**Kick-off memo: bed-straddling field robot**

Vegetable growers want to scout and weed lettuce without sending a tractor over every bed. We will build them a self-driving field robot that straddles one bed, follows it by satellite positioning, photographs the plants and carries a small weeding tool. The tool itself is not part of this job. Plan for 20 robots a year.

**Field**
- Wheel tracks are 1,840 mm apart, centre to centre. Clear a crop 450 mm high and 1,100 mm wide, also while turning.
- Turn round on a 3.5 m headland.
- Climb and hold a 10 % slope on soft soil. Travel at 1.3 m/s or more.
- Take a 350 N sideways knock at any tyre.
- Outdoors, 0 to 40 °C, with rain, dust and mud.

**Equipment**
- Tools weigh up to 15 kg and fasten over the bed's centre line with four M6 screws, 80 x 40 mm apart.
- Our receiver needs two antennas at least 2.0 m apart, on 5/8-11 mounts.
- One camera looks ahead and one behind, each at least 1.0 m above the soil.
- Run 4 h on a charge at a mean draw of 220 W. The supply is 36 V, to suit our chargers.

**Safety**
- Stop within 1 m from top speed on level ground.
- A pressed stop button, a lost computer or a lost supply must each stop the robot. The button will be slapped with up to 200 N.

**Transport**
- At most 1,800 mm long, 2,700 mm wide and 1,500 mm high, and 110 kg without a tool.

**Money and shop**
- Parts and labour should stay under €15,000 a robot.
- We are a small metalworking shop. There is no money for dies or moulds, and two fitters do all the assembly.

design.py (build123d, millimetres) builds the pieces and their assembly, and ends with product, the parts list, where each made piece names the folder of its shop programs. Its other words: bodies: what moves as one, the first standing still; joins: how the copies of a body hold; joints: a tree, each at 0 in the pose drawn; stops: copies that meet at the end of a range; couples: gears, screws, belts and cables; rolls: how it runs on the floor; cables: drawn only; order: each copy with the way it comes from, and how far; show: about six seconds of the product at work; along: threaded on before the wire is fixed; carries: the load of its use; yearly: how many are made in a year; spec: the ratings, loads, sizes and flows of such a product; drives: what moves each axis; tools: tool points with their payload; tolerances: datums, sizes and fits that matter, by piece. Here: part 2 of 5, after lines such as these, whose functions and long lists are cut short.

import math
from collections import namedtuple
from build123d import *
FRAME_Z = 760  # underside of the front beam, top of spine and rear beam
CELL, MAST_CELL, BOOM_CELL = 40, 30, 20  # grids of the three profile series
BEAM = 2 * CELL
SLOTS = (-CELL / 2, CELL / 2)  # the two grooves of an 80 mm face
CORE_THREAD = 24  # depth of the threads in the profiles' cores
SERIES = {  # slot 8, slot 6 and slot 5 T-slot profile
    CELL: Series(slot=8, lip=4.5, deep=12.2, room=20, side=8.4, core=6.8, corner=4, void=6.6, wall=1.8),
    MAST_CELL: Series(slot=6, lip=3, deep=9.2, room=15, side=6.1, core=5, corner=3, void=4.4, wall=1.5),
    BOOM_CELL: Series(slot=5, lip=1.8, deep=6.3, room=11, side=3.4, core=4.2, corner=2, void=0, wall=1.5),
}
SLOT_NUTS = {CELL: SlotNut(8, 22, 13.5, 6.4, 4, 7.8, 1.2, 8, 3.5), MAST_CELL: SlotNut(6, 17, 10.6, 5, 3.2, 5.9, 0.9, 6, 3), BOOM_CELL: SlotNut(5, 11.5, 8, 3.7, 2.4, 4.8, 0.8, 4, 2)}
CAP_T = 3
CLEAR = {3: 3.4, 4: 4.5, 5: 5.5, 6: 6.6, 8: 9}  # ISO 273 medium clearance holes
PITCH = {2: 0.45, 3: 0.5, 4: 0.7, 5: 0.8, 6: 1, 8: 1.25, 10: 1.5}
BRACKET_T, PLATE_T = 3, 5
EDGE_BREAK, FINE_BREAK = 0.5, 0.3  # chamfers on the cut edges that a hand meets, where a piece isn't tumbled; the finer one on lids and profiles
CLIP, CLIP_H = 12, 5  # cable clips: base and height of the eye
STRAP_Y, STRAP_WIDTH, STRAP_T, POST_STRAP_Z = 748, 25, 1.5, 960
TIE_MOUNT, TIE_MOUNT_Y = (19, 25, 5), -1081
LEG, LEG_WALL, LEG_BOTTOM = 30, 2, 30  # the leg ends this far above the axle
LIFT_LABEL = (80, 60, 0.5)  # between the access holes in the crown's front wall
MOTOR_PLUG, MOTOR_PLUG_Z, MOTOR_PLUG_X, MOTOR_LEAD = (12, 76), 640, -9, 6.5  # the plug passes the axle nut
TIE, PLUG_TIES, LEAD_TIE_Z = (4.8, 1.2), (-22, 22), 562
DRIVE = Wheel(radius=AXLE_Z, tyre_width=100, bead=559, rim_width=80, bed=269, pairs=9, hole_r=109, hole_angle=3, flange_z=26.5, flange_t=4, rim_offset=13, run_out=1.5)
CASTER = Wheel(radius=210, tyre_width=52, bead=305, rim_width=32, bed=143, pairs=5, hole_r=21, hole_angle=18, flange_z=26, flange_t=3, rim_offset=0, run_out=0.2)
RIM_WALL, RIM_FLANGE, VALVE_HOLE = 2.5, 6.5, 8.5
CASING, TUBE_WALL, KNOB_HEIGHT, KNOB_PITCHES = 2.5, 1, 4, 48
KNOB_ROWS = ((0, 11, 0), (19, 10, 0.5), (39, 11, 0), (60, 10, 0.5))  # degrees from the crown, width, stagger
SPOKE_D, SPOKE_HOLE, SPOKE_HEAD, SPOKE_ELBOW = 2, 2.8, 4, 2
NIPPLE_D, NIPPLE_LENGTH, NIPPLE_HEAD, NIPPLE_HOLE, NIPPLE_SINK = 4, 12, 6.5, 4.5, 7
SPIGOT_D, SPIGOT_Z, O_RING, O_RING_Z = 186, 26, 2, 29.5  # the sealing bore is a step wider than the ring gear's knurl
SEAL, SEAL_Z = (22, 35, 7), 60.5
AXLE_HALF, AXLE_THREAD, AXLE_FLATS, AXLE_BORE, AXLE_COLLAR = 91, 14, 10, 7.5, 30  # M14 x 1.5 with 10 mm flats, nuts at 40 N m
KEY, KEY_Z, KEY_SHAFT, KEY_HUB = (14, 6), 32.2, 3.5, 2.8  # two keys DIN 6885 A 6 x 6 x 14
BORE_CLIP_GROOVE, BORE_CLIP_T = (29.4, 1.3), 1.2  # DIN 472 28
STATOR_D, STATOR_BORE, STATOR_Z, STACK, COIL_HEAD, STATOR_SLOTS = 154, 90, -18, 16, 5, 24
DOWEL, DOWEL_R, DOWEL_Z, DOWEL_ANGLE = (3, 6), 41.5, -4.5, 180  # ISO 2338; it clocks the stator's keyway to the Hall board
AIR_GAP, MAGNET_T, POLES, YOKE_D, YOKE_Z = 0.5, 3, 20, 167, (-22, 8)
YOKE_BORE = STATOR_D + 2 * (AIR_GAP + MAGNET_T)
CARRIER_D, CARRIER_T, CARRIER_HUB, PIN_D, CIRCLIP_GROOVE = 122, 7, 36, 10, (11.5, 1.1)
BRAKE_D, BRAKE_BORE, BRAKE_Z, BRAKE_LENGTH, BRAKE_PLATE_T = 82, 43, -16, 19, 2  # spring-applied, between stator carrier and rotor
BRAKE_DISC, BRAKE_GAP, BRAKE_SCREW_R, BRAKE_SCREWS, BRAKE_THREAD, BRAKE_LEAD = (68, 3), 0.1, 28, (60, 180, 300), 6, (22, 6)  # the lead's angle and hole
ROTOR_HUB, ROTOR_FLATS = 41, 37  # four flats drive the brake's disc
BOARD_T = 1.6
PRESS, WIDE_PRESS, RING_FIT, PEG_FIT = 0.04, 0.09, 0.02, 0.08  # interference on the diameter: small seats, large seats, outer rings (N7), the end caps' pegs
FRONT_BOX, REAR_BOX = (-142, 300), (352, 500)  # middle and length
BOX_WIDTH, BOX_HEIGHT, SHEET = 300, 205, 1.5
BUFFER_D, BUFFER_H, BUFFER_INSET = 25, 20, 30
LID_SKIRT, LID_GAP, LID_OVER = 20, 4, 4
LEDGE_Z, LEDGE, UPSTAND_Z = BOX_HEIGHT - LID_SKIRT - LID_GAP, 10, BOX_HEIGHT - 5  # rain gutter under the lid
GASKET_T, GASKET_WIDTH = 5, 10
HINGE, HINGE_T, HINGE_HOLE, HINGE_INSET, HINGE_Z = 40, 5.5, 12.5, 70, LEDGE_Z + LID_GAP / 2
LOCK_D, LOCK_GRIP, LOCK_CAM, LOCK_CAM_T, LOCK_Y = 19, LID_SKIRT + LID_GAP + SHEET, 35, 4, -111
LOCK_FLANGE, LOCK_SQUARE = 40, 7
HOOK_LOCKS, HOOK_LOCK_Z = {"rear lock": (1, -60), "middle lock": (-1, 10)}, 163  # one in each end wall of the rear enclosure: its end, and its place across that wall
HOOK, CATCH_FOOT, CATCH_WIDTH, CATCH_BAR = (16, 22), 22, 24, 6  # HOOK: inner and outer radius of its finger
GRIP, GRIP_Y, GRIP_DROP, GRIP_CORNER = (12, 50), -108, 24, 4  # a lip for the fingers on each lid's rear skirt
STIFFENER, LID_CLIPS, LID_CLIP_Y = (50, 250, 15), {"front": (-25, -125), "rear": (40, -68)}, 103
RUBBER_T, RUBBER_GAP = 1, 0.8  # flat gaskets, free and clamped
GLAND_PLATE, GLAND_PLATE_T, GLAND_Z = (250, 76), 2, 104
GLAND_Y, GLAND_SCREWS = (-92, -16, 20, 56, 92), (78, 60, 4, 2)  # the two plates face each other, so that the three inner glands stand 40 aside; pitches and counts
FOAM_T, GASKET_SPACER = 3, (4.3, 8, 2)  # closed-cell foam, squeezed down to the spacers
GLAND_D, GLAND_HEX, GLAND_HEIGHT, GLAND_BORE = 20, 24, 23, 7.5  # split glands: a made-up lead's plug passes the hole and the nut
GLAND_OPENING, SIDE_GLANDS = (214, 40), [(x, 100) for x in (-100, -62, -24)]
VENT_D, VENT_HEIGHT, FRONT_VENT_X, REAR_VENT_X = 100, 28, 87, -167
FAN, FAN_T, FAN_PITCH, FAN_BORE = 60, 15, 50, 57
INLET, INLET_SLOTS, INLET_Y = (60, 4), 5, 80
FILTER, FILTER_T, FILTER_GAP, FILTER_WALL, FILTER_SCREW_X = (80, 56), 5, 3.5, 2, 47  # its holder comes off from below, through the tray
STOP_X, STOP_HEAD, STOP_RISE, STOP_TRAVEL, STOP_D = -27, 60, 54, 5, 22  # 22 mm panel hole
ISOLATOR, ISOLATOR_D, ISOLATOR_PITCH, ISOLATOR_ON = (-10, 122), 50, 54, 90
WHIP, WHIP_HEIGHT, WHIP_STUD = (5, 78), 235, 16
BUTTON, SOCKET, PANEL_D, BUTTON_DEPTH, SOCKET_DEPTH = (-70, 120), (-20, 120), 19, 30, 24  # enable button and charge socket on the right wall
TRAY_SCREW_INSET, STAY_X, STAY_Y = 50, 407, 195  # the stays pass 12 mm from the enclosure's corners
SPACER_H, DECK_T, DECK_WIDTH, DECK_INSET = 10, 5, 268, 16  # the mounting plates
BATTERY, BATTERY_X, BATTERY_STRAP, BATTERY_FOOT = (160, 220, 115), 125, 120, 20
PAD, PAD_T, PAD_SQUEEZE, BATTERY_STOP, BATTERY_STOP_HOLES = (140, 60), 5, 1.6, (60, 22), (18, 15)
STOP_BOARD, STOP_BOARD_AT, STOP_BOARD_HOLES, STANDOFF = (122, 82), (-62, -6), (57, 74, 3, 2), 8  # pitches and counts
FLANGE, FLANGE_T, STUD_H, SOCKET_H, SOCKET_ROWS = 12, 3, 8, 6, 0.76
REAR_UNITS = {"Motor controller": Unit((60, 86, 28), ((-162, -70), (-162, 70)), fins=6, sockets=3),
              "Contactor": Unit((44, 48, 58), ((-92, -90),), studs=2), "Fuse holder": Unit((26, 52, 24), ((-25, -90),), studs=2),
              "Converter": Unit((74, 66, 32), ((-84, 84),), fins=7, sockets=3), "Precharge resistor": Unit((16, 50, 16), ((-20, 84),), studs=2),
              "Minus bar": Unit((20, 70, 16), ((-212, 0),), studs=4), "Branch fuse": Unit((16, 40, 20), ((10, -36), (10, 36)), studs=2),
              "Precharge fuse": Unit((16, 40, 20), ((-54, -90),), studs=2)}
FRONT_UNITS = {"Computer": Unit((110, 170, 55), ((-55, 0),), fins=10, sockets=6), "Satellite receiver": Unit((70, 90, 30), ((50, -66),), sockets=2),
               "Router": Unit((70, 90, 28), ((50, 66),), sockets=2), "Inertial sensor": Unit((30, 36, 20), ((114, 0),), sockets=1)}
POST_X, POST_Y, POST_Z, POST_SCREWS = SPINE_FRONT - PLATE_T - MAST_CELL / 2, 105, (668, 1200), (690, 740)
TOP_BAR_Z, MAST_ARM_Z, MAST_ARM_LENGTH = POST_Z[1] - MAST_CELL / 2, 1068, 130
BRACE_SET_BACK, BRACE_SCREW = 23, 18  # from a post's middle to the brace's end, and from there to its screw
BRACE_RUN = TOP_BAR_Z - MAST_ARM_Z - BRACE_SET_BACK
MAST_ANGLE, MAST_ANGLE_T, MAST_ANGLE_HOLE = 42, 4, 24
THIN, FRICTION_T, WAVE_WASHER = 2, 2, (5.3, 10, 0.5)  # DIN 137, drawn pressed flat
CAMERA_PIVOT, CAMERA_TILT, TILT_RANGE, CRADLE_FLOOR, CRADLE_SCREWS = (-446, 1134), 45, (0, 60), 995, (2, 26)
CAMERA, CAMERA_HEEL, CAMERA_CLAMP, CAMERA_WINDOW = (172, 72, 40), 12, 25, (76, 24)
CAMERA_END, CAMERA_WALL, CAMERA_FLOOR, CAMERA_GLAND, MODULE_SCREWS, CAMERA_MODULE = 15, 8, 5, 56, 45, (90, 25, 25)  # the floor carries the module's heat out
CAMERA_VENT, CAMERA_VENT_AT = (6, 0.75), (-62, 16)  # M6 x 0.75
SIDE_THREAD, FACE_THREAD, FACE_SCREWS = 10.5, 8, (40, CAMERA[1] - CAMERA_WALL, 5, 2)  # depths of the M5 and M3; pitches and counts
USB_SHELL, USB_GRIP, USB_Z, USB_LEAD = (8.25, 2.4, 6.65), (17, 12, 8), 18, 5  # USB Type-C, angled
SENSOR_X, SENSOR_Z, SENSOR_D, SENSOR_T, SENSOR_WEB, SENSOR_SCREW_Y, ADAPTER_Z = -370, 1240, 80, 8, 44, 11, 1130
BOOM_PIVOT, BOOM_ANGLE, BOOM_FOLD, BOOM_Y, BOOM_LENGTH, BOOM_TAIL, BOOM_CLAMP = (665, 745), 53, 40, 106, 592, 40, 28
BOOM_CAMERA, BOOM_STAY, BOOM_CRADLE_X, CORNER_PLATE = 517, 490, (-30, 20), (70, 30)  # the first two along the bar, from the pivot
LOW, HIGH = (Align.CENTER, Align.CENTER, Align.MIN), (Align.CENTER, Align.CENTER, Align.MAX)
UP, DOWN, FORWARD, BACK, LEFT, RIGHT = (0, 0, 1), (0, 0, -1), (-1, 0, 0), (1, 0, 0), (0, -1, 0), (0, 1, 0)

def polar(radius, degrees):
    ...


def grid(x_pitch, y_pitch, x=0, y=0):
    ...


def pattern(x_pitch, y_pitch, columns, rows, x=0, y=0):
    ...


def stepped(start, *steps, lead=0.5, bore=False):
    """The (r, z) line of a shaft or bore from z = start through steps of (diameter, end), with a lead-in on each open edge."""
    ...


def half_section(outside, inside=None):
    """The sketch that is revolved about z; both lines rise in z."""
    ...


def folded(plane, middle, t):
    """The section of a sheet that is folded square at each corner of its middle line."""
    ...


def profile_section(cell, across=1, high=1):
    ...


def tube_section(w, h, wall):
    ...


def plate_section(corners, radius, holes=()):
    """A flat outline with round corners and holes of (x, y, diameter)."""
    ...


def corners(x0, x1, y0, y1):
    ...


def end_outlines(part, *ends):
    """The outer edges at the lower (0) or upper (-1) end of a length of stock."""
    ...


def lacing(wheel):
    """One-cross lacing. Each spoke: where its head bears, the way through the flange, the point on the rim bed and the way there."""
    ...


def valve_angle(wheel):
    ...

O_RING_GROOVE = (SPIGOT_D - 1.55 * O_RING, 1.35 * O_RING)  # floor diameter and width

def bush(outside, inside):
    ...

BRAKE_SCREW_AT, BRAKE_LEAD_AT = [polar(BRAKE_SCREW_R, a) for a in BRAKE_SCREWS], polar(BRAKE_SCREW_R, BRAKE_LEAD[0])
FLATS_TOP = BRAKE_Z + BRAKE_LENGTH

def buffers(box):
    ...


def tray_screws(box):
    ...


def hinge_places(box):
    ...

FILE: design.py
def tray(box, ears=False, broken=False):
    with BuildPart() as plate:
        with BuildSketch() as flat:
            Rectangle(box[1] - 4, BOX_WIDTH)
            if ears:  # for the boom's stays
                with Locations((STAY_X - box[0], 0)):
                    Rectangle(36, 2 * STAY_Y + 30)
            fillet(flat.vertices(), 6)
            with GridLocations(0, BOX_WIDTH / 2 + 10, 1, 2):
                RectangleRounded(box[1] - 4 * BUFFER_INSET, 72, 12, mode=Mode.SUBTRACT)
            holes = [(*p, CLEAR[6]) for p in buffers(box)] + [(*p, CLEAR[8]) for p in tray_screws(box)] + [(STAY_X - box[0], side * STAY_Y, CLEAR[6]) for side in (-1, 1) if ears]
            for x, y, d in holes:
                with Locations((x, y)):
                    Circle(d / 2, mode=Mode.SUBTRACT)
        extrude(amount=PLATE_T)
        if broken:  # outline and windows
            chamfer([edge for face in plate.faces().filter_by(Plane.XY) for wire in face.wires() if len(wire.edges()) > 1 for edge in wire.edges()], EDGE_BREAK)
    return plate.part


def make_front_tray():
    return tray(FRONT_BOX)


def make_rear_tray(broken=True):
    return tray(REAR_BOX, ears=True, broken=broken)


def trough(inset):
    """The line of the shell's section, so far inside its outer face: floor, walls, ledges and upstands."""
    side = [(BOX_WIDTH / 2 - inset, inset), (BOX_WIDTH / 2 - inset, LEDGE_Z - inset), (BOX_WIDTH / 2 - LEDGE - inset, LEDGE_Z - inset), (BOX_WIDTH / 2 - LEDGE - inset, UPSTAND_Z)]
    return [(-y, z) for y, z in side[::-1]] + side


CLINCH_HOLE = 5.4  # for M4 self-clinching nuts
FILTER_SCREWS = [(side * FILTER_SCREW_X, INLET_Y) for side in (-1, 1)]


def shell_rim(shell, end):
    """The outer edge of one end."""
    face = shell.faces().filter_by(Plane.YZ).sort_by(lambda f: end * f.center().X)[-1]
    outside = Wire.make_polygon([(face.center().X, y, z) for y, z in trough(0)], close=False)
    return face.edges().filter_by(lambda e: all(outside.distance_to(e @ u) < SHEET / 2 for u in (0, 1)))


def box_shell(box, left_holes, right_holes, broken):
    right_holes = right_holes + [(x + side * HINGE_HOLE, HINGE_Z - HINGE_HOLE, CLINCH_HOLE) for x in hinge_places(box) for side in (-1, 1)]
    with BuildPart() as shell:
        extrude(folded(Plane.YZ, trough(SHEET / 2), SHEET), amount=box[1] / 2, both=True)
        with BuildSketch():
            with Locations(*buffers(box)):
                Circle(CLEAR[6] / 2)
            with Locations((0, INLET_Y)), GridLocations(0, 2 * INLET[1], 1, INLET_SLOTS):
                SlotOverall(*INLET)
            with Locations(*FILTER_SCREWS):
                Circle(CLINCH_HOLE / 2)
        extrude(amount=SHEET, mode=Mode.SUBTRACT)
        for side, holes in ((-1, left_holes), (1, right_holes)):
            for x, z, d in holes:
                with Locations(Plane((x, side * BOX_WIDTH / 2, z), z_dir=RIGHT)):
                    Cylinder(d / 2, 4 * SHEET, mode=Mode.SUBTRACT)
        if broken:
            chamfer(shell_rim(shell, -1) + shell_rim(shell, 1), EDGE_BREAK)
    return shell.part


def make_front_shell(broken=True):
    return box_shell(FRONT_BOX, [], [(x, z, GLAND_D + 0.2) for x, z in SIDE_GLANDS], broken)


def make_rear_shell(broken=True):
    isolator = [(*ISOLATOR, ISOLATOR_D + 1)] + [(x, z, CLEAR[4]) for x, z in grid(ISOLATOR_PITCH, ISOLATOR_PITCH, *ISOLATOR)]
    return box_shell(REAR_BOX, isolator, [(*BUTTON, PANEL_D + 0.2), (*SOCKET, PANEL_D + 0.2)], broken)


def lock_cutout(x, y, turn=0):
    with BuildSketch() as cutout, Locations(Location((x, y), turn)):
        Circle(LOCK_D / 2 + 0.1)
        Rectangle(LOCK_D + 1, LOCK_D - 2.8, mode=Mode.INTERSECT)
    return cutout.sketch


def end_wall(cutout=None):
    with BuildPart() as wall:
        with BuildSketch() as flat:
            Polygon(*trough(SHEET), align=None)
            ledge = flat.vertices().filter_by_position(Axis.Y, LEDGE_Z - 2 * SHEET, LEDGE_Z).sort_by(lambda v: abs(v.X))
            fillet(flat.vertices().group_by(Axis.Y)[0] + ledge[2:], SHEET)
            fillet(flat.vertices().filter_by_position(Axis.Y, LEDGE_Z - 1.1 * SHEET, LEDGE_Z).sort_by(lambda v: abs(v.X))[:2], 2 * SHEET)
            if cutout:
                add(cutout, mode=Mode.SUBTRACT)
        extrude(amount=SHEET)
    return wall.part


def make_end_wall():
    return end_wall()


def make_lock_wall():
    return end_wall(lock_cutout(HOOK_LOCKS["rear lock"][1], HOOK_LOCK_Z))


def gland_cutout():
    with BuildSketch() as cutout, Locations((0, GLAND_Z)):
        RectangleRounded(*GLAND_OPENING, 8)
        with GridLocations(*GLAND_SCREWS):
            Circle(CLINCH_HOLE / 2)
    return cutout.sketch


def make_gland_wall():
    return end_wall(gland_cutout())


def make_gland_and_lock_wall():
    return end_wall(gland_cutout() + lock_cutout(HOOK_LOCKS["middle lock"][1], HOOK_LOCK_Z))


def gland_cover(t, hole, opening):
    with BuildPart() as cover:
        with BuildSketch():
            RectangleRounded(*GLAND_PLATE, 10)
            with GridLocations(*GLAND_SCREWS):
                Circle(hole / 2, mode=Mode.SUBTRACT)
            if opening:
                RectangleRounded(*GLAND_OPENING, 8, mode=Mode.SUBTRACT)
            else:
                with Locations(*[(y, 0) for y in GLAND_Y]):
                    Circle(GLAND_D / 2 + 0.1, mode=Mode.SUBTRACT)
        extrude(amount=t)
    return cover.part


def make_gland_plate():
    return gland_cover(GLAND_PLATE_T, CLEAR[4], False)


def make_gland_gasket():
    return gland_cover(FOAM_T, GASKET_SPACER[1], True)


def lid(box, vent_x, holes, broken, cutout=None):
    """A shallow pan with its top on z = 0."""
    t, half_x, half_y = SHEET, box[1] / 2 + LID_OVER, BOX_WIDTH / 2
    pan = lambda half: [(t / 2 - half, -LID_SKIRT), (t / 2 - half, -t / 2), (half - t / 2, -t / 2), (half - t / 2, -LID_SKIRT)]
    with BuildPart() as part:
        extrude(folded(Plane.YZ, pan(half_y), t), amount=half_x - 2 * t - 1, both=True)
        extrude(folded(Plane.XZ, pan(half_x), t), amount=half_y - 2 * t - 1, both=True)
        lip = [(half_x - t / 2, -LID_SKIRT / 2), (half_x - t / 2, t / 2 - GRIP_DROP), (half_x + GRIP[0], t / 2 - GRIP_DROP)]
        extrude(folded(Plane.XZ.offset(-GRIP_Y), lip, t), amount=GRIP[1] / 2, both=True)
        fillet(part.edges().filter_by(Axis.Z).group_by(Axis.X)[-1], GRIP_CORNER)
        with Locations(*[(side * (half_x - t / 2), 0, -2 * t - 1) for side in (-1, 1)]):  # ears close the corners, whose welds are not drawn
            Box(t, BOX_WIDTH, LID_SKIRT - 2 * t - 1, align=HIGH)
        if broken:  # both edges of the blank's outline
            across = lambda edge: math.isclose(edge.length, t, abs_tol=0.001)
            chamfer([edge for face in part.faces() if any(map(across, face.edges())) for edge in face.edges() if not across(edge)], FINE_BREAK)
        with BuildSketch():
            for x, y, d in holes + [(vent_x, 0, FAN_BORE)] + [(*p, CLEAR[4]) for p in grid(FAN_PITCH, FAN_PITCH, vent_x)]:
                with Locations((x, y)):
                    Circle(d / 2)
            if cutout:
                add(cutout)
        extrude(amount=-t, mode=Mode.SUBTRACT)
        with Locations(*[Plane((x + side * HINGE_HOLE, half_y, HINGE_Z + HINGE_HOLE - BOX_HEIGHT), z_dir=RIGHT) for x in hinge_places(box) for side in (-1, 1)]):
            Cylinder(CLINCH_HOLE / 2, 2.4 * t, mode=Mode.SUBTRACT)
    return part.part


def make_front_lid(broken=True):
    return lid(FRONT_BOX, FRONT_VENT_X, [(*WHIP, WHIP_STUD + 0.2)], broken, lock_cutout(0, LOCK_Y, 90))


def make_rear_lid(broken=True):
    return lid(REAR_BOX, REAR_VENT_X, [(STOP_X, 0, STOP_D + 0.3)], broken)


def lid_gasket(box):
    length, width = box[1] + 2, BOX_WIDTH - 2 * LEDGE + GASKET_WIDTH - SHEET
    with BuildPart() as gasket:
        with BuildSketch():
            RectangleRounded(length, width, 2)
            RectangleRounded(length - 2 * GASKET_WIDTH, width - 2 * GASKET_WIDTH, 3, mode=Mode.SUBTRACT)
        extrude(amount=GASKET_T)
    return gasket.part


def make_front_lid_gasket():
    return lid_gasket(FRONT_BOX)


def make_rear_lid_gasket():
    return lid_gasket(REAR_BOX)


CATCH_DROP = BOX_HEIGHT - SHEET - HOOK_LOCK_Z - HOOK[0] + 0.1  # from the lid to the bar that the hook bears on


def make_lid_catch():
    """It hangs from the rear lid, right over a lock's axis, and the hook turns into its window"""
    t = BRACKET_T
    with BuildPart() as catch:
        extrude(folded(Plane.YZ, [(CATCH_FOOT, -t / 2), (0, -t / 2), (0, -CATCH_DROP - CATCH_BAR)], t), amount=CATCH_WIDTH / 2, both=True)
        with Locations((0, 0, -CATCH_DROP)):
            Box(LOCK_CAM_T + 5, 2 * t, HOOK[1] - HOOK[0] + 4, align=LOW, mode=Mode.SUBTRACT)
    return catch.part


def make_lid_stiffener():
    """A channel across the rear lid that takes the blow on the stop button"""
    t, (width, length, depth) = SHEET, STIFFENER
    side = [((width - t) / 2, -t / 2), ((width - t) / 2, -depth)]
    with BuildPart() as channel:
        extrude(folded(Plane.XZ, [(-x, z) for x, z in side[::-1]] + side, t), amount=length / 2, both=True)
        Cylinder(STOP_D / 2 + 0.5, 4 * t, mode=Mode.SUBTRACT)
    return channel.part


def make_vent_gasket():
    with BuildPart() as gasket:
        with BuildSketch():
            Circle(VENT_D / 2 - 8)
            Circle(FAN_BORE / 2, mode=Mode.SUBTRACT)
            with GridLocations(FAN_PITCH, FAN_PITCH, 2, 2):
                Circle(CLEAR[4] / 2, mode=Mode.SUBTRACT)
        extrude(amount=RUBBER_T)
    return gasket.part


def make_isolator_gasket():
    half, holes = ISOLATOR_PITCH / 2 + 7, [(0, 0, ISOLATOR_D + 1)] + [(*p, CLEAR[4]) for p in grid(ISOLATOR_PITCH, ISOLATOR_PITCH)]
    with BuildPart() as gasket:
        extrude(plate_section(corners(-half, half, -half, half), 7, holes), amount=RUBBER_T)
    return gasket.part


def make_inlet_filter():
    with BuildPart() as pad:
        with BuildSketch():
            RectangleRounded(*FILTER, 5)
        extrude(amount=FILTER_T)
    return pad.part


def make_filter_holder():
    """A grille that holds the pad against the floor's underside, which is z = 0"""
    (length, width), wall = FILTER, FILTER_WALL
    with BuildPart() as holder:
        with BuildSketch():
            RectangleRounded(length + 2 * wall, width + 2 * wall, 5 + wall)
            SlotCenterToCenter(2 * FILTER_SCREW_X, 12)
            with GridLocations(2 * FILTER_SCREW_X, 0, 2, 1):
                Circle(CLEAR[4] / 2, mode=Mode.SUBTRACT)
            with GridLocations(length / 4 - 2, 0, 4, 1):
                RectangleRounded(length / 4 - 5, width - 14, 2, mode=Mode.SUBTRACT)
        extrude(amount=-FILTER_GAP - wall)
        with BuildSketch():
            RectangleRounded(length, width, 5)
        extrude(amount=-FILTER_GAP, mode=Mode.SUBTRACT)
    return holder.part


def make_vent_cap():
    """A rain cap: the fan's air rises in the collar, leaves by its windows and goes out under the skirt."""
    r, h, wall = VENT_D / 2, VENT_HEIGHT, 2.4
    with BuildPart() as cap:
        revolve(half_section([(r, 3), (r - 1, 7), (r - 4, h - 5), (r - 9, h)], [(r - wall, 3), (r - 1 - wall, 7), (r - 4 - wall, h - 6), (r - 10, h - wall), (0, h - wall), (0, h)]), Axis.Z)
        with BuildSketch():
            Circle(FAN_BORE / 2 + wall)
            with GridLocations(FAN_PITCH, FAN_PITCH, 2, 2):
                Circle(5.5)
            Circle(FAN_BORE / 2, mode=Mode.SUBTRACT)
        extrude(amount=h - wall)
        with Locations((0, 0, h - wall)), Locations(*[Rot(Z=quarter + a) for quarter in (0, 90) for a in (-22, 0, 22)]):
            Box(FAN_BORE + 3 * wall, 8, 14, align=HIGH, mode=Mode.SUBTRACT)
        with GridLocations(FAN_PITCH, FAN_PITCH, 2, 2):
            Cylinder(5 / 2, 11, align=LOW, mode=Mode.SUBTRACT)  # M4 inserts
    return cap.part


def unit_screws(units):
    return [(x, y + side * (unit.size[1] + FLANGE) / 2) for unit in units.values() for x, y in unit.places for side in (-1, 1)]


STRAP_SCREWS = grid(BATTERY[0] + 2 * SHEET + BATTERY_FOOT + 2, BATTERY_STRAP - 30, BATTERY_X)
BATTERY_STOP_Y = BATTERY[1] / 2 + 1
BATTERY_STOP_SCREWS = grid(2 * BATTERY_STOP_HOLES[0], 2 * (BATTERY_STOP_Y + BATTERY_STOP_HOLES[1]), BATTERY_X)
STANDOFFS = pattern(*STOP_BOARD_HOLES, *STOP_BOARD_AT)
FRONT_DECK_THREADS = [(*p, 4) for p in unit_screws(FRONT_UNITS)]
REAR_DECK_THREADS = [(*p, 4) for p in unit_screws(REAR_UNITS) + STRAP_SCREWS + BATTERY_STOP_SCREWS] + [(*p, 3) for p in STANDOFFS]


def deck(box, threads):
    half = box[1] / 2 - DECK_INSET
    with BuildPart() as plate:
        extrude(plate_section(corners(-half, half, -DECK_WIDTH / 2, DECK_WIDTH / 2), 6, threads + [(*p, CLEAR[6]) for p in buffers(box)]), amount=DECK_T)
    return plate.part


def make_front_mounting_plate():
    return deck(FRONT_BOX, FRONT_DECK_THREADS)


def make_rear_mounting_plate():
    return deck(REAR_BOX, REAR_DECK_THREADS)


def make_battery_strap():
    t = SHEET
    x, top = BATTERY[0] / 2 + t / 2 + 0.5, BATTERY[2] + PAD_T - PAD_SQUEEZE + t / 2
    side = [(x, top), (x, t / 2), (x + BATTERY_FOOT, t / 2)]
    with BuildPart() as strap:
        extrude(folded(Plane.XZ, [(-u, z) for u, z in side[::-1]] + side, t), amount=BATTERY_STRAP / 2, both=True)
        with Locations(*[(u - BATTERY_X, y) for u, y in STRAP_SCREWS]):
            Cylinder(CLEAR[4] / 2, 4 * t, mode=Mode.SUBTRACT)
    return strap.part


def make_battery_pad():
    with BuildPart() as pad:
        Box(*PAD, PAD_T, align=LOW)
    return pad.part


def make_battery_stop():
    """An angle at each end of the battery, which stands at -y of it"""
    t, (width, leg), (x, y) = BRACKET_T, BATTERY_STOP, BATTERY_STOP_HOLES
    with BuildPart() as stop:
        extrude(folded(Plane.YZ, [(t / 2, leg), (t / 2, t / 2), (leg, t / 2)], t), amount=width / 2, both=True)
        with Locations((-x, y), (x, y)):
            Cylinder(CLEAR[4] / 2, 4 * t, mode=Mode.SUBTRACT)
    return stop.part


def make_stop_board():
    with BuildPart() as board:
        extrude(plate_section(corners(-STOP_BOARD[0] / 2, STOP_BOARD[0] / 2, -STOP_BOARD[1] / 2, STOP_BOARD[1] / 2), 0, [(*p, 3.2) for p in pattern(*STOP_BOARD_HOLES)]), amount=BOARD_T)
    return board.part


# ================================================================ mast, boom and cameras
def bar(cell, start, end, cross=(), threads=(), bare=()):
    """A single-cell profile along z, with cross holes (plane, z, diameter) and threads (z of the end, diameter) in its core. Bare ends have no cap."""
    with BuildPart() as part:
        extrude(Pos(Z=start) * profile_section(cell), amount=end - start)
        if bare:
            chamfer(end_outlines(part, *bare), FINE_BREAK)
        for plane, z, d in cross:
            with Locations(plane), Locations((0, z)):
                Cylinder(d / 2, cell, mode=Mode.SUBTRACT)
        for z, d in threads:
            with Locations((0, 0, z)):
                Cylinder(d / 2, 2 * CORE_THREAD, mode=Mode.SUBTRACT)
    return part.part


def make_mast_post():
    return bar(MAST_CELL, *POST_Z, cross=[(Plane.YZ, MAST_ARM_Z, CLEAR[6]), (Plane.XZ, TOP_BAR_Z, CLEAR[6])], bare=[0])


TOP_BAR_HALF = POST_Y - MAST_CELL / 2


def make_mast_top_bar():
    return bar(MAST_CELL, -TOP_BAR_HALF, TOP_BAR_HALF, threads=[(-TOP_BAR_HALF, 6), (TOP_BAR_HALF, 6)])


def make_mast_arm():
    return bar(MAST_CELL, 0, MAST_ARM_LENGTH, threads=[(0, 6)])


BRACE_LENGTH = BRACE_RUN * math.sqrt(2)


def make_mast_brace():
    return bar(BOOM_CELL, 0, BRACE_LENGTH)


def make_brace_plate():
    """The origin is the brace's end; the arm or post runs along x, below it."""
    holes = [(0, -BRACE_SET_BACK, CLEAR[6]), (*polar(BRACE_SCREW, 45), CLEAR[5])]
    with BuildPart() as plate:
        extrude(plate_section([(-12, -35), (12, -35), (26, 12), (12, 26), (-12, 2)], 4, holes), amount=BRACKET_T)
    return plate.part


def arc_slot(radius, start, end, width):
    with BuildSketch() as slot:
        SlotArc(Edge.make_circle(radius, start_angle=start, end_angle=end), width)
    return slot.sketch


def cradle(half, floor, t, cheek, cuts, floor_holes=()):
    """A folded U with its cheeks' outer faces at y = +-half; the origin is the pivot."""
    top = max(z for x, z in cheek) + 1
    with BuildPart() as part:
        extrude(folded(Plane.YZ, [(t / 2 - half, top), (t / 2 - half, floor + t / 2), (half - t / 2, floor + t / 2), (half - t / 2, top)], t), amount=200, both=True)
        with BuildSketch(Plane.XZ) as side:
            Polygon(*cheek, align=None)
            fillet(side.vertices().filter_by_position(Axis.Y, floor + 10, top), 6)
            add(cuts, mode=Mode.SUBTRACT)
        extrude(amount=half + 1, both=True, mode=Mode.INTERSECT)
        for x, y, d in floor_holes:
            with Locations((x, y, floor)):
                Cylinder(d / 2, 4 * t, mode=Mode.SUBTRACT)
    return part.part


def make_camera_cradle():
    floor, arm = CRADLE_FLOOR - CAMERA_PIVOT[1], MAST_ARM_Z - CAMERA_PIVOT[1]
    cheek = [(20, floor), (96, floor), (96, floor + 28), (42, arm - 12), (40, arm + 14), (14, 0), (11, 36), (-10, 36), (-34, 18), (-30, 2), (-13, -20), (-13, floor + 36), (20, floor + 7)]
    with BuildSketch() as cuts:
        add(arc_slot(CAMERA_CLAMP, 90 + TILT_RANGE[0], 90 + TILT_RANGE[1], 5.2))
        Circle(5.2 / 2)
        with Locations(*[(x, arm) for x in CRADLE_SCREWS]):
            Circle(CLEAR[6] / 2)
        with Locations((12, floor + 42)), PolarLocations(14, 8):
            Circle(2)
    return cradle(TOP_BAR_HALF, floor, THIN, cheek, cuts.sketch)


BOOM_CRADLE_HALF, BOOM_CRADLE_FLOOR = BOOM_Y - BOOM_CELL / 2 - FRICTION_T, FRAME_Z - BEAM - PLATE_T - BOOM_PIVOT[1]


def make_boom_cradle():
    with BuildSketch() as cuts:
        add(arc_slot(BOOM_CLAMP, 180 + BOOM_ANGLE, 180 + BOOM_ANGLE + BOOM_FOLD, 5.2))
        Circle(5.2 / 2)
    return cradle(BOOM_CRADLE_HALF, BOOM_CRADLE_FLOOR, PLATE_T, corners(*BOOM_CRADLE_X, BOOM_CRADLE_FLOOR, 16), cuts.sketch, [(sum(BOOM_CRADLE_X) / 2, y, CLEAR[8]) for y in SLOTS])


BOOM_HOLES = (-BOOM_CLAMP, 0, BOOM_CAMERA, BOOM_CAMERA + CAMERA_CLAMP)


def make_boom_bar():
    return bar(BOOM_CELL, -BOOM_TAIL, BOOM_LENGTH, cross=[(Plane.XZ, z, CLEAR[5]) for z in BOOM_HOLES], bare=[-1])


CORNER_PLATE_T = BOOM_Y - BOOM_CELL / 2 - CAMERA[0] / 2


def make_corner_plate():
    with BuildPart() as plate:
        extrude(plate_section(corners(-CAMERA_HEEL, CORNER_PLATE[0] - CAMERA_HEEL, -CORNER_PLATE[1] / 2, CORNER_PLATE[1] / 2), 0, [(x, 0, CLEAR[5]) for x in (0, CAMERA_CLAMP)]), amount=CORNER_PLATE_T)
    return plate.part


SENSOR_WEB_X = POST_X - MAST_CELL / 2
SENSOR_SCREWS = [(SENSOR_X - SENSOR_WEB_X, side * SENSOR_SCREW_Y) for side in (-1, 1)]


def make_sensor_bracket():
    """The origin is the middle of the top bar's front face."""
    t, top, low = BRACKET_T, SENSOR_Z - TOP_BAR_Z, ADAPTER_Z - TOP_BAR_Z
    with BuildPart() as bracket:
        extrude(folded(Plane.XZ, [(-t / 2, low - 15), (-t / 2, top - t / 2), (SENSOR_X - SENSOR_WEB_X - 18, top - t / 2)], t), amount=SENSOR_WEB / 2, both=True)
        for z, d in ((0, CLEAR[6]), (low, CLEAR[4])):
            with Locations(Plane.YZ), Locations((-SENSOR_SCREW_Y, z), (SENSOR_SCREW_Y, z)):
                Cylinder(d / 2, 4 * t, mode=Mode.SUBTRACT)
        with Locations(*[(x, y, top) for x, y in SENSOR_SCREWS]):
            Cylinder(CLEAR[4] / 2, 4 * t, mode=Mode.SUBTRACT)
    return bracket.part


# A camera's pieces have the pivot on the x axis and look along z.
CAMERA_MIDDLE, CAMERA_BACK = CAMERA[1] / 2 - CAMERA_HEEL, -CAMERA[2] / 2
CAMERA_RIM = CAMERA[2] / 2 - THIN - RUBBER_T
CAMERA_ROOM = (CAMERA[0] - 2 * CAMERA_END, CAMERA[1] - 2 * CAMERA_WALL, 7)
FACE_SCREW_AT = pattern(*FACE_SCREWS) + [(x, 0) for x, y in (min(pattern(*FACE_SCREWS)), max(pattern(*FACE_SCREWS)))]
CAMERA_CORNER, CAMERA_CHAMFER = 4, 1.5
CAMERA_SIDES = [Plane((side * CAMERA[0] / 2, y, 0), z_dir=(side, 0, 0)) for side in (-1, 1) for y in (0, CAMERA_CLAMP)]
MODULE_SCREW_AT = [(side * MODULE_SCREWS / 2, 0) for side in (-1, 1)]


def make_camera_housing():
    with BuildPart() as housing:
        with BuildSketch(Plane.XY.offset(CAMERA_BACK)), Locations((0, CAMERA_MIDDLE)):
            RectangleRounded(CAMERA[0], CAMERA[1], CAMERA_CORNER)
        extrude(amount=CAMERA_RIM - CAMERA_BACK)
        chamfer(housing.edges().group_by(Axis.Z)[0], CAMERA_CHAMFER)
        with BuildSketch(Plane.XY.offset(CAMERA_BACK + CAMERA_FLOOR)), Locations((0, CAMERA_MIDDLE)):
            RectangleRounded(*CAMERA_ROOM)
        extrude(amount=CAMERA[2], mode=Mode.SUBTRACT)
        for d, depth, places in ((5, SIDE_THREAD, CAMERA_SIDES), (3, FACE_THREAD, [(x, y + CAMERA_MIDDLE, CAMERA_RIM) for x, y in FACE_SCREW_AT])):  # M5 and M3
            with Locations(*places):
                Cylinder(d / 2, depth, align=HIGH, mode=Mode.SUBTRACT)
                Cylinder((d - PITCH[d]) / 2, depth + 2 * PITCH[d], align=HIGH, mode=Mode.SUBTRACT)
        for x, y, d in [(*p, CLEAR[3]) for p in MODULE_SCREW_AT] + [(CAMERA_GLAND, 0, GLAND_D), (*CAMERA_VENT_AT, CAMERA_VENT[0])]:  # gland and vent are screwed in
            with Locations((x, y + CAMERA_MIDDLE, CAMERA_BACK)):
                Cylinder(d / 2, CAMERA_FLOOR, align=LOW, mode=Mode.SUBTRACT)
    return housing.part


def camera_frame(opening, t):
    with BuildPart() as frame:
        with BuildSketch():
            RectangleRounded(CAMERA[0], CAMERA[1], CAMERA_CORNER)
            RectangleRounded(*opening, mode=Mode.SUBTRACT)
            with Locations(*FACE_SCREW_AT):
                Circle(CLEAR[3] / 2, mode=Mode.SUBTRACT)
        extrude(amount=t)
    return frame.part


def make_camera_face():
    return camera_frame((*CAMERA_WINDOW, 4), THIN)


def make_camera_gasket():
    return camera_frame(CAMERA_ROOM, RUBBER_T)


def make_camera_window():
    with BuildPart() as window:
        with BuildSketch():
            RectangleRounded(CAMERA_WINDOW[0] + 16, CAMERA_WINDOW[1] + 16, 4)
        extrude(amount=THIN)
    return window.part


# ================================================================ standard parts
KEY_SIZE = {3: 2.5, 4: 3, 5: 4, 6: 5, 8: 6}
CAP_HEAD, BUTTON_HEAD = {3: 5.5, 4: 7, 5: 8.5, 6: 10, 8: 13}, {3: 5.7, 4: 7.6, 5: 9.5, 6: 10.5, 8: 14}
NUTS = {5: (8, 4.7, 6.2), 6: (10, 5.2, 7)}  # across flats, hexagon and whole height


def screw(d, length, head, top, key):
    tip = min(0.12 * d, 0.6)
    with BuildPart() as part:
        revolve(half_section([(d / 2 - tip, -length), (d / 2, tip - length), *head]), Axis.Z)
        with BuildSketch(Plane.XY.offset(top)):
            RegularPolygon(key / 2, 6, major_radius=False)
        extrude(amount=-0.35 * d, mode=Mode.SUBTRACT)
    return part.part


def make_cap_screw(d, length):
    r = CAP_HEAD[d] / 2
    return screw(d, length, [(d / 2, 0), (r, 0), (r, 0.9 * d), (r - 0.1 * d, d)], d, KEY_SIZE[d])


def make_button_screw(d, length):
    r, h = BUTTON_HEAD[d] / 2, 0.55 * d
    return screw(d, length, [(d / 2, 0), (r, 0), (r, 0.15 * h), (0.9 * r, 0.42 * h), (0.7 * r, 0.75 * h), (0.45 * r, h)], h, 0.63 * d)


def make_countersunk_screw(d, length):
    return screw(d, length, [(d / 2, -0.62 * d), (1.12 * d, 0)], 0, 0.63 * d)


def hex_nut(d, across, height, rest=()):
    """A hexagon on z = 0, with a round part (diameter, from, to) as its flange or collar."""
    with BuildPart() as nut:
        with BuildSketch():
            RegularPolygon(across / 2, 6, major_radius=False)
        extrude(amount=height)
        for round_d, z0, z1 in rest:
            with Locations((0, 0, z0)):
                Cylinder(round_d / 2, z1 - z0, align=LOW)
        Cylinder(d / 2, 6 * height, mode=Mode.SUBTRACT)
    return nut.part


def make_lock_nut(d):
    across, hexagon, height = NUTS[d]
    return hex_nut(d, across, hexagon, [(0.92 * across, hexagon, height)])


def make_flange_nut(d, across, flange):
    return hex_nut(d, across, d, [(flange, 0, 0.15 * d)])


def make_washer(bore, outside, t):
    return bush([(outside / 2, 0), (outside / 2, t)], [(bore / 2, 0), (bore / 2, t)])


INSERTS = {4: 8}  # thread and length


def make_insert(d):
    return bush([(d / 2 + 0.5, -INSERTS[d]), (d / 2 + 0.5, 0)], [(d / 2, -INSERTS[d]), (d / 2, 0)])


def make_clinch_nut():
    return bush([(CLINCH_HOLE / 2, -0.9), (CLINCH_HOLE / 2, 0), (3.95, 0), (3.95, 2)], [(2, -0.9), (2, 2)])


def make_slot_nut(cell):
    n, floor = SLOT_NUTS[cell], SERIES[cell].lip - SERIES[cell].deep
    side = [(n.width / 2 - n.thick + n.edge, -n.thick), (n.width / 2, -n.edge), (n.width / 2, 0), (n.neck / 2, 0), (n.neck / 2, n.rib)]
    with BuildPart() as nut:
        with BuildSketch(Plane.YZ.offset(-n.end)):
            Polygon(*side, *[(-y, z) for y, z in side[::-1]], align=None)
        extrude(amount=n.length)
        with Locations((n.length - n.end - n.ball / 2 - 0.6, 0, floor + 0.02)):
            Cone(n.ball / 4, n.ball / 2, n.ball / 2, align=LOW)  # the sprung ball
        Cylinder(n.thread / 2, 4 * n.thick, mode=Mode.SUBTRACT)
    return nut.part


def race(size):
    return size[0] + 0.32 * (size[1] - size[0])


def make_inner_ring(size):
    return bush([(race(size) / 2, 0), (race(size) / 2, size[2])], stepped(0, (size[0], size[2]), lead=0.3, bore=True))


def make_outer_ring(size):
    return bush(stepped(0, (size[1], size[2]), lead=0.3), [(race(size) / 2 + 0.1, 0), (race(size) / 2 + 0.1, size[2])])


def make_shaft_seal():
    r, big, w = SEAL[0] / 2, SEAL[1] / 2, SEAL[2]
    return bush([(big - 0.5, 0), (big, 0.7), (big, w - 0.7), (big - 0.5, w), (big - 1.8, w), (big - 1.8, 2), (r + 2.1, 2), (r + 2.4, w - 0.4)], [(r + 1.5, 0), (r + 1.4, 2), (r, 0.72 * w), (r + 1.6, w - 0.4)])


def make_o_ring():
    with BuildPart() as ring:
        Torus((O_RING_GROOVE[0] + O_RING) / 2, O_RING / 2)
    return ring.part

def make_circlip():
    r = CIRCLIP_GROOVE[0] / 2
    with BuildPart() as clip:
        with BuildSketch():
            with Locations((0, 0.35)):
                Circle(r + 1.45)
            with Locations((0, -r)):
                RectangleRounded(10, 4.6, 1.2)
            Circle(r, mode=Mode.SUBTRACT)
            Rectangle(3.3, 2 * r, align=(Align.CENTER, Align.MAX), mode=Mode.SUBTRACT)
            with Locations((-3.4, -r - 0.9), (3.4, -r - 0.9)):
                Circle(0.8, mode=Mode.SUBTRACT)
        extrude(amount=1)
    return clip.part


def make_bore_circlip():
    r = BORE_CLIP_GROOVE[0] / 2
    with BuildPart() as clip:
        with BuildSketch():
            Circle(r)
            with Locations((0, -0.5)):
                Circle(r - 2.4, mode=Mode.SUBTRACT)
            with Locations((0, 3.2 - r)):
                RectangleRounded(12, 3.6, 1.2)
            Rectangle(4, r, align=(Align.CENTER, Align.MAX), mode=Mode.SUBTRACT)
            with Locations((-4, 3 - r), (4, 3 - r)):
                Circle(1, mode=Mode.SUBTRACT)
        extrude(amount=BORE_CLIP_T)
    return clip.part


def make_dowel():
    return bush(stepped(0, DOWEL, lead=0.3), None)


def make_parallel_key():
    with BuildPart() as key:
        with BuildSketch():
            SlotOverall(*KEY)
        extrude(amount=KEY[1])
    return key.part


def make_end_cap(cell, across=1, high=1):
    with BuildPart() as cap:
        with BuildSketch():
            RectangleRounded(cell * across, cell * high, SERIES[cell].corner)
        extrude(amount=CAP_T)
        chamfer(cap.edges().group_by(Axis.Z)[-1], 0.8)
        for k, core in enumerate(GridLocations(cell, cell, across, high).locations):  # one peg grips and the others locate; their crush ribs are drawn plain
            with Locations(core):
                Cylinder((SERIES[cell].core + (-1 if k else PEG_FIT)) / 2, 7, align=HIGH)
    return cap.part


def make_brace_cap():
    half = BOOM_CELL / 2
    with BuildPart() as cap:
        with BuildSketch(Plane.XZ):
            Polygon((-half, 0), (half, 0), (0, half), align=None)
        extrude(amount=half, both=True)
        Cylinder((SERIES[BOOM_CELL].core + PEG_FIT) / 2, 6, align=HIGH)
    return cap.part


def make_tube_plug(side, wall):
    with BuildPart() as plug:
        with BuildSketch():
            RectangleRounded(side, side, wall + 1)
        extrude(amount=CAP_T)
        chamfer(plug.edges().group_by(Axis.Z)[-1], 1)
        extrude(tube_section(side - 2 * wall, side - 2 * wall, 1.6), amount=-12)  # its ribs are drawn plain
    return plug.part


def make_mast_angle():
    leg, t, width = MAST_ANGLE, MAST_ANGLE_T, MAST_CELL - 2
    with BuildPart() as angle:
        with BuildSketch(Plane.XZ):
            Polygon((0, 0), (0, -leg), (t, -leg), (leg, -t), (leg, 0), align=None)
        extrude(amount=width / 2, both=True)
        with Locations((t + leg / 2, 0, -t - leg / 2)):
            Box(leg, width - 6, leg, mode=Mode.SUBTRACT)
        with Locations((MAST_ANGLE_HOLE, 0, 0), Plane((0, 0, -MAST_ANGLE_HOLE), z_dir=BACK)):
            Cylinder(CLEAR[6] / 2, 3 * t, mode=Mode.SUBTRACT)
    return angle.part


def make_cable_strap():
    with BuildPart() as strap:
        with BuildSketch():
            RectangleRounded(BEAM + 2 * STRAP_T, BEAM + 2 * STRAP_T, SERIES[CELL].corner + STRAP_T)
            RectangleRounded(BEAM, BEAM, SERIES[CELL].corner, mode=Mode.SUBTRACT)
        extrude(amount=STRAP_WIDTH / 2, both=True)
    return strap.part


def make_cable_clip():
    """Its eye runs along x."""
    with BuildPart() as clip:
        Box(CLIP, CLIP, 1.5, align=LOW)
        Box(CLIP / 2, 8, CLIP_H + 4, align=LOW)
        with Locations(Plane((0, 0, CLIP_H), z_dir=BACK)):
            Cylinder(2.6, CLIP, mode=Mode.SUBTRACT)
    return clip.part


PLUG_AT, POST_LEAD_AT = (MOTOR_PLUG_X, (LEG + MOTOR_PLUG[0]) / 2), (0, -(MAST_CELL + USB_LEAD) / 2)


def band(side, corner, place, d, width, t):
    """It goes round a square bar and a lead or plug of diameter d."""
    with BuildSketch() as bundle:
        RectangleRounded(side, side, corner)
        with Locations(place):
            Circle(d / 2)
        make_hull()
    with BuildPart() as tie:
        with BuildSketch():
            offset(bundle.sketch, t)
            add(bundle.sketch, mode=Mode.SUBTRACT)
        extrude(amount=width / 2, both=True)
    return tie.part


def make_cable_tie():
    return band(LEG, LEG_WALL + 1, PLUG_AT, MOTOR_PLUG[0], *TIE)


def make_lead_tie():
    return band(LEG, LEG_WALL + 1, PLUG_AT, MOTOR_LEAD, *TIE)


def make_post_strap():
    return band(MAST_CELL, SERIES[MAST_CELL].corner, POST_LEAD_AT, USB_LEAD, STRAP_WIDTH, STRAP_T)


def make_tie_mount():
    width, height, t = TIE_MOUNT
    with BuildPart() as mount:
        with BuildSketch():
            RectangleRounded(width, height, 2)
        extrude(amount=t, taper=15)
        with Locations((0, 0, t / 2)):
            Box(width, TIE[0] + 0.4, TIE[1] + 0.4, mode=Mode.SUBTRACT)
    return mount.part


def make_lift_label():
    """It tells helpers to lift the wheel off someone; its print is left out"""
    length, height, t = LIFT_LABEL
    with BuildPart() as label:
        extrude(plate_section(corners(-length / 2, length / 2, -height / 2, height / 2), 4), amount=t)
    return label.part


def make_motor_plug():
    r, half = MOTOR_PLUG[0] / 2, MOTOR_PLUG[1] / 2
    return bush([(4, -half), (r, 14 - half), (r, half - 14), (4, half)], None)


def make_axle_boot():
    """A bend relief that seals the cable in the axle's bore; z = 0 is the axle's end."""
    return bush([(AXLE_BORE / 2 + 0.1, -8), (AXLE_BORE / 2 + 0.1, 0), (6, 0), (4.5, 18)], [(3.25, -8), (3.25, 18)])


# ================================================================ bought wheel parts
def tyre_arc(wheel, depth):
    """Centre and radius of the casing's arc, so far under the tread, and the bead's place."""
    crown, foot = wheel.radius - (KNOB_HEIGHT if wheel is DRIVE else 0), wheel.bead / 2 + RIM_FLANGE + 0.3
    wide = wheel.rim_width / 2 + 1
    centre = (crown**2 - foot**2 - wide**2) / (2 * (crown - foot))
    return centre, crown - centre - depth, foot


def casing_line(wheel, depth):
    """From the rim flange's inner face over the crown."""
    centre, radius, foot = tyre_arc(wheel, depth)
    inner, knee = wheel.rim_width / 2 - RIM_WALL - depth, foot + 1.6 * depth
    return inner, (knee, math.sqrt(radius**2 - (centre - knee) ** 2)), (centre + radius, 0)


def tyre_section(wheel, depth, floor):
    inner, (knee, wide), crown = casing_line(wheel, depth)
    foot = wheel.bead / 2 + RIM_FLANGE + 0.3 + 0.5 * depth
    with BuildSketch(Plane.XZ) as section:
        with BuildLine():
            ThreePointArc((knee, wide), crown, (knee, -wide))
            Polyline((knee, -wide), (foot, -inner), (floor, -inner), (floor, inner), (foot, inner), (knee, wide))
        make_face()
    return section.sketch


def tyre(wheel, knobs):
    centre, radius, foot = tyre_arc(wheel, 0)
    with BuildPart() as part:
        revolve(tyre_section(wheel, 0, wheel.bead / 2), Axis.Z)
        revolve(tyre_section(wheel, CASING, wheel.bead / 2 - 1), Axis.Z, mode=Mode.SUBTRACT)
        blocks = []
        for lean, width, stagger in knobs:
            for side in {lean, -lean}:
                r, z = polar(radius + (KNOB_HEIGHT - 1.5) / 2, side)
                knob = Pos(centre + r, 0, z) * Rot(Y=-side) * Box(KNOB_HEIGHT + 1.5, 19, width, mode=Mode.PRIVATE)
                blocks += [Rot(Z=360 * (k + stagger) / KNOB_PITCHES) * knob for k in range(KNOB_PITCHES)]
        if blocks:
            add(blocks)
    return part.part


def make_drive_tyre():
    return tyre(DRIVE, KNOB_ROWS)


def make_caster_tyre():
    return tyre(CASTER, ())


def inner_tube(wheel):
    """It is drawn across the rim's well, which it fills over a rim tape"""
    stem = Plane(polar(wheel.bead / 2 + 0.5, valve_angle(wheel)), z_dir=polar(-1, valve_angle(wheel)))
    with BuildPart() as tube:
        revolve(tyre_section(wheel, CASING + 0.02, wheel.bead / 2 + 0.1), Axis.Z)
        revolve(tyre_section(wheel, CASING + TUBE_WALL, wheel.bead / 2 + 0.1 + TUBE_WALL), Axis.Z, mode=Mode.SUBTRACT)
        with Locations(stem):
            Cylinder(4, 36, align=LOW)  # Schrader valve
    return tube.part


def make_drive_tube():
    return inner_tube(DRIVE)


def make_caster_tube():
    return inner_tube(CASTER)


def spoke_plane(s):
    return Plane(s.head, x_dir=Vector(s.way.X, s.way.Y), z_dir=s.hole)


def make_spoke(wheel, outer):
    s = next(s for s in lacing(wheel) if s.outer == outer)
    tip = spoke_plane(s).to_local_coords(s.seat - s.way * 1.5)
    with BuildPart() as spoke:
        with BuildLine(Plane.XZ) as path:
            FilletPolyline((0, 0), (0, s.hole.length), (tip.X, tip.Z), radius=SPOKE_ELBOW)
        with BuildSketch():
            Circle(SPOKE_D / 2)
        sweep(path=path.line)
        Cone(SPOKE_HEAD / 3, SPOKE_HEAD / 2, 1.2, align=HIGH)
    return spoke.part


def make_nipple():
    """z = 0 is the rim's bed; the head's cone sits in its countersink."""
    cone = lambda d: (d / 2, (d - NIPPLE_SINK) / 2)
    return bush([(NIPPLE_D / 2, -NIPPLE_LENGTH), cone(NIPPLE_D), cone(NIPPLE_HEAD), (NIPPLE_HEAD / 2, 0.8)], [(SPOKE_D / 2, -NIPPLE_LENGTH), (SPOKE_D / 2, 0.8)])


STATOR_YOKE, STATOR_SHOE, STATOR_TOOTH = STATOR_BORE / 2 + 7, STATOR_D / 2 - 3, 7


def make_stator_stack():
    with BuildPart() as stack:
        with BuildSketch(Plane.XY.offset(STATOR_Z)):
            Circle(STATOR_D / 2)
            Circle(STATOR_SHOE, mode=Mode.SUBTRACT)
            with PolarLocations(STATOR_D / 2, STATOR_SLOTS, 180 / STATOR_SLOTS):
                Rectangle(10, 2.5, mode=Mode.SUBTRACT)
            with PolarLocations((STATOR_YOKE + STATOR_SHOE) / 2, STATOR_SLOTS):
                Rectangle(STATOR_SHOE - STATOR_YOKE + 2, STATOR_TOOTH)
            Circle(STATOR_YOKE)
            Circle(STATOR_BORE / 2, mode=Mode.SUBTRACT)
            with PolarLocations(DOWEL_R, 1, DOWEL_ANGLE):  # keyway
                Rectangle(2 * DOWEL[1] + 0.6, DOWEL[0] + 0.05, mode=Mode.SUBTRACT)
        extrude(amount=STACK)
    return stack.part


def make_stator_winding():
    with BuildPart() as coil:
        with BuildSketch(Plane.YZ.offset(STATOR_YOKE + 0.5)), Locations((0, STATOR_Z + STACK / 2)):
            RectangleRounded(STATOR_TOOTH + 6, STACK + 2 * COIL_HEAD, 4)
            Rectangle(STATOR_TOOTH, STACK, mode=Mode.SUBTRACT)
        extrude(amount=STATOR_SHOE - STATOR_YOKE - 1.5)
    with BuildPart() as winding:
        with PolarLocations(0, STATOR_SLOTS):
            add(coil.part)
        with BuildSketch(Plane.XY.offset(STATOR_Z - COIL_HEAD + 1)):  # the leads that link the coils
            Circle(STATOR_YOKE + 2)
            Circle(STATOR_YOKE - 1, mode=Mode.SUBTRACT)
        extrude(amount=2)
    return winding.part


def make_magnet_ring():
    with BuildPart() as ring:
        with BuildSketch(Plane.XY.offset(YOKE_Z[0])):
            Circle(YOKE_BORE / 2)
            Circle(STATOR_D / 2 + AIR_GAP, mode=Mode.SUBTRACT)
            with PolarLocations(YOKE_BORE / 2, POLES):
                Rectangle(10, 2, mode=Mode.SUBTRACT)
        extrude(amount=STATOR_Z + STACK + 1 - YOKE_Z[0])
        revolve(half_section([(YOKE_D / 2, z) for z in YOKE_Z], [(YOKE_BORE / 2, z) for z in YOKE_Z]), Axis.Z)
    return ring.part


BRAKE_DISC_Z = FLATS_TOP - BRAKE_PLATE_T - BRAKE_GAP - BRAKE_DISC[1]


def make_brake_body():
    """Magnet, springs and armature, with the end plate on three posts; drawn released"""
    with BuildPart() as body:
        revolve(half_section(stepped(BRAKE_Z, (BRAKE_D, BRAKE_DISC_Z - BRAKE_GAP)), stepped(BRAKE_Z, (BRAKE_BORE, BRAKE_DISC_Z - BRAKE_GAP), bore=True)), Axis.Z)
        with BuildSketch(Plane.XY.offset(FLATS_TOP)):
            Circle(BRAKE_D / 2)
            Circle(BRAKE_BORE / 2, mode=Mode.SUBTRACT)
        extrude(amount=-BRAKE_PLATE_T)
        with Locations((0, 0, FLATS_TOP)), PolarLocations((BRAKE_D + BRAKE_DISC[0]) / 4, 3):
            Cylinder(2.5, BRAKE_LENGTH / 2, align=HIGH)
        with Locations(*[(x, y, BRAKE_Z) for x, y in BRAKE_SCREW_AT]):
            Cylinder(4 / 2, BRAKE_THREAD, align=LOW, mode=Mode.SUBTRACT)  # M4
    return body.part


def make_brake_disc():
    with BuildSketch() as eye:  # slides on the rotor's flats
        Circle(ROTOR_HUB / 2 + 0.2)
        Rectangle(ROTOR_FLATS + 0.1, ROTOR_FLATS + 0.1, mode=Mode.INTERSECT)
    with BuildPart() as disc:
        with BuildSketch(Plane.XY.offset(BRAKE_DISC_Z)):
            Circle(BRAKE_DISC[0] / 2)
            add(eye.sketch, mode=Mode.SUBTRACT)
        extrude(amount=BRAKE_DISC[1])
    return disc.part


# ================================================================ bought fittings; z = 0 is the outer face of the panel
PANEL_NUTS = {16: (20, 1.5), 19: (22, 1), GLAND_D: (GLAND_HEX, 1.5), 22: (27, 1)}  # across flats, pitch


def make_split_gland():
    """Its two halves and their slit seal are drawn as one"""
    r, body = GLAND_D / 2, 0.48 * GLAND_HEX
    with BuildPart() as gland:
        revolve(half_section([(r, -8), (r, 0), (body, 0), (body, 0.7 * GLAND_HEIGHT), (0.7 * body, GLAND_HEIGHT)], [(GLAND_BORE / 2, -8), (GLAND_BORE / 2, GLAND_HEIGHT)]), Axis.Z)
        for z, tall in ((0, 4.5), (6.5, 7)):
            with BuildSketch(Plane.XY.offset(z)):
                RegularPolygon(GLAND_HEX / 2, 6, major_radius=False)
                Circle(GLAND_BORE / 2, mode=Mode.SUBTRACT)
            extrude(amount=tall)
    return gland.part


def make_camera_vent():
    with BuildPart() as vent:
        with BuildSketch():
            RegularPolygon(10 / 2, 6, major_radius=False)
        extrude(amount=4)
        Cylinder(CAMERA_VENT[0] / 2, CAMERA_FLOOR, align=HIGH)
        Cylinder(1.5, CAMERA_FLOOR, align=HIGH, mode=Mode.SUBTRACT)  # the membrane and its ports are left out
    return vent.part


def make_panel_nut(d):
    return hex_nut(d, PANEL_NUTS[d][0], 2.8)


BUFFER_PLATE, BUFFER_BUSH = 2, (9.4, 7.5)


def make_buffer_plate():
    return bush([(BUFFER_D / 2 - 0.3, 0), (BUFFER_D / 2 - 0.3, BUFFER_PLATE), (BUFFER_BUSH[0] / 2, BUFFER_PLATE), (BUFFER_BUSH[0] / 2, BUFFER_BUSH[1])], [(3, 0), (3, 6.5), (0, 6.5), (0, BUFFER_BUSH[1])])


def make_buffer_rubber():
    r, low, high = BUFFER_BUSH[0] / 2, BUFFER_PLATE, BUFFER_H - BUFFER_PLATE
    return bush([(BUFFER_D / 2, low), (BUFFER_D / 2, high)], [(r, low), (r, BUFFER_BUSH[1]), (0, BUFFER_BUSH[1]), (0, BUFFER_H - BUFFER_BUSH[1]), (r, BUFFER_H - BUFFER_BUSH[1]), (r, high)])


def make_hinge_leaf(moving):
    """The pin runs along y. The fixed leaf, at -x, has the pin and both ends of the barrel."""
    side, clear, middle = 1 if moving else -1, HINGE_T + 0.3, HINGE / 2.5
    barrels = [(0, middle - 0.2)] if moving else [(way * (HINGE + middle) / 4, (HINGE - middle) / 2) for way in (-1, 1)]
    with BuildPart() as leaf:
        with Locations((side * (HINGE / 2 + clear) / 2, 0)):
            Box(HINGE / 2 - clear, HINGE, HINGE_T, align=LOW)
        fillet(leaf.edges().filter_by(Axis.Z).sort_by(lambda e: side * e.center().X)[-2:], 3)
        for y, length in barrels:
            with Locations((side * clear / 2, y)):
                Box(clear, length, HINGE_T, align=LOW)
            with Locations(Plane((0, y, HINGE_T), z_dir=RIGHT)):
                Cylinder(HINGE_T - 0.1, length)
        with Locations(Plane((0, 0, HINGE_T), z_dir=RIGHT)):
            Cylinder(2.52 if moving else 2.5, middle + 1, mode=Mode.SUBTRACT if moving else Mode.ADD)
        with Locations(*[(side * HINGE_HOLE, way * HINGE_HOLE, HINGE_T) for way in (-1, 1)]):
            CounterSinkHole(2.15, 4.48, counter_sink_angle=90)
    return leaf.part


def make_lock_barrel():
    with BuildPart() as barrel:
        Cylinder(LOCK_D / 2, LOCK_GRIP - 0.2, align=HIGH)
        Box(LOCK_D, LOCK_D - 3, 3 * LOCK_GRIP, mode=Mode.INTERSECT)
        Cone(LOCK_FLANGE / 2, LOCK_FLANGE / 2 - 2, 3, align=LOW)
        Cylinder(6.55, 3 * LOCK_GRIP, mode=Mode.SUBTRACT)
    return barrel.part


LOCK_END = 0.2 - LOCK_GRIP - LOCK_CAM_T


def make_lock_plug():
    with BuildPart() as plug:
        revolve(half_section([(6.5, -LOCK_GRIP), (6.5, 3.05), (8, 3.05), (8, 4)]), Axis.Z)
        with Locations((0, 0, 4)):
            Box(2, 10, 4, mode=Mode.SUBTRACT)
        with Locations((0, 0, LOCK_END)):
            Box(LOCK_SQUARE, LOCK_SQUARE, LOCK_CAM_T, align=LOW)
            Cylinder(5 / 2, 10, align=LOW, mode=Mode.SUBTRACT)
    return plug.part


def make_lock_cam():
    with BuildPart() as cam:
        extrude(Pos(Z=-LOCK_GRIP) * plate_section(corners(-8, LOCK_CAM, -8, 8), 2), amount=-LOCK_CAM_T)
        Box(LOCK_SQUARE + 0.1, LOCK_SQUARE + 0.1, 3 * LOCK_GRIP, mode=Mode.SUBTRACT)
        with BuildSketch(Plane.YZ.offset(10)), Locations((0, -LOCK_GRIP)):  # ramps that draw the lid down
            for side in (-1, 1):
                Polygon(*[(side * 2, 0), (side * 8, -2.5), (side * 8, 0)][::side], align=None)
        extrude(amount=LOCK_CAM, mode=Mode.SUBTRACT)
    return cam.part


def make_hook_cam():
    """Shut, its finger lies over the axis at 90 degrees; the ramp at its tip draws the lid down."""
    (inner, outer), root, flat, nose, tip, rise = HOOK, 135, 93, 73.5, 70.5, 3
    with BuildPart() as cam:
        with BuildSketch(Plane.XY.offset(-LOCK_GRIP)):
            with BuildLine():
                ThreePointArc(polar(outer, root), polar(outer, 90), polar(outer, nose))
                Line(polar(outer, nose), polar(inner + rise, tip))
                ThreePointArc(polar(inner + rise, tip), polar(inner + rise / 2, (tip + flat) / 2), polar(inner, flat))
                ThreePointArc(polar(inner, flat), polar(inner, (flat + root) / 2), polar(inner, root))
                Line(polar(inner, root), polar(outer, root))
            make_face()
            Circle(8)
            with Locations(polar((inner + outer) / 4, root)):
                SlotCenterToCenter((inner + outer) / 2, 10, rotation=root)
            Rectangle(LOCK_SQUARE + 0.1, LOCK_SQUARE + 0.1, mode=Mode.SUBTRACT)
        extrude(amount=-LOCK_CAM_T)
    return cam.part


def make_fan_frame():
    with BuildPart() as frame:
        with BuildSketch():
            RectangleRounded(FAN, FAN, 4)
            Circle(FAN_BORE / 2, mode=Mode.SUBTRACT)
            with GridLocations(FAN_PITCH, FAN_PITCH, 2, 2):
                Circle(4.3 / 2, mode=Mode.SUBTRACT)
        extrude(amount=FAN_T)
        with BuildSketch():
            Circle(14.5)
            with PolarLocations(21.5, 3):
                Rectangle(15, 3.8)
        extrude(amount=2.4)
    return frame.part


def make_fan_rotor():
    with BuildPart() as rotor:
        revolve(half_section([(3, 2.4), (3, 2.8), (14.5, 2.8), (14.5, FAN_T - 1.5), (13.5, FAN_T - 0.5)]), Axis.Z)
        with Locations((0, 0, 8.6)), PolarLocations(20, 7):
            Box(14, 13, 0.9, rotation=(42, 0, 0))
    return rotor.part


STOP_COLLAR, STOP_NECK = (30, 12), 13


def make_stop_body():
    return bush([(STOP_D / 2, -STOP_NECK), (STOP_D / 2, 0), (STOP_COLLAR[0] / 2, 0), (STOP_COLLAR[0] / 2, STOP_COLLAR[1])], [(0, -STOP_NECK), (0, -4), (9.05, -4), (9.05, STOP_COLLAR[1])])


def make_stop_head():
    r, foot = STOP_HEAD / 2, STOP_COLLAR[1] + STOP_TRAVEL
    with BuildPart() as head:
        revolve(half_section([(9, 2), (9, foot), (17, foot), (18, STOP_RISE - 20), (r, STOP_RISE - 17), (r, STOP_RISE - 4), (r / 2, STOP_RISE)]), Axis.Z)
        fillet(head.edges().filter_by(GeomType.CIRCLE).filter_by(lambda e: e.radius > r - 1), 3)
    return head.part


def make_stop_contacts():
    with BuildPart() as contacts:
        with Locations((0, 0, -STOP_NECK)):
            Box(30, 30, 6, align=HIGH)
            with Locations((0, 0, -6)), GridLocations(10, 0, 2, 1):
                Box(9.7, 38, 28, align=HIGH)
    return contacts.part
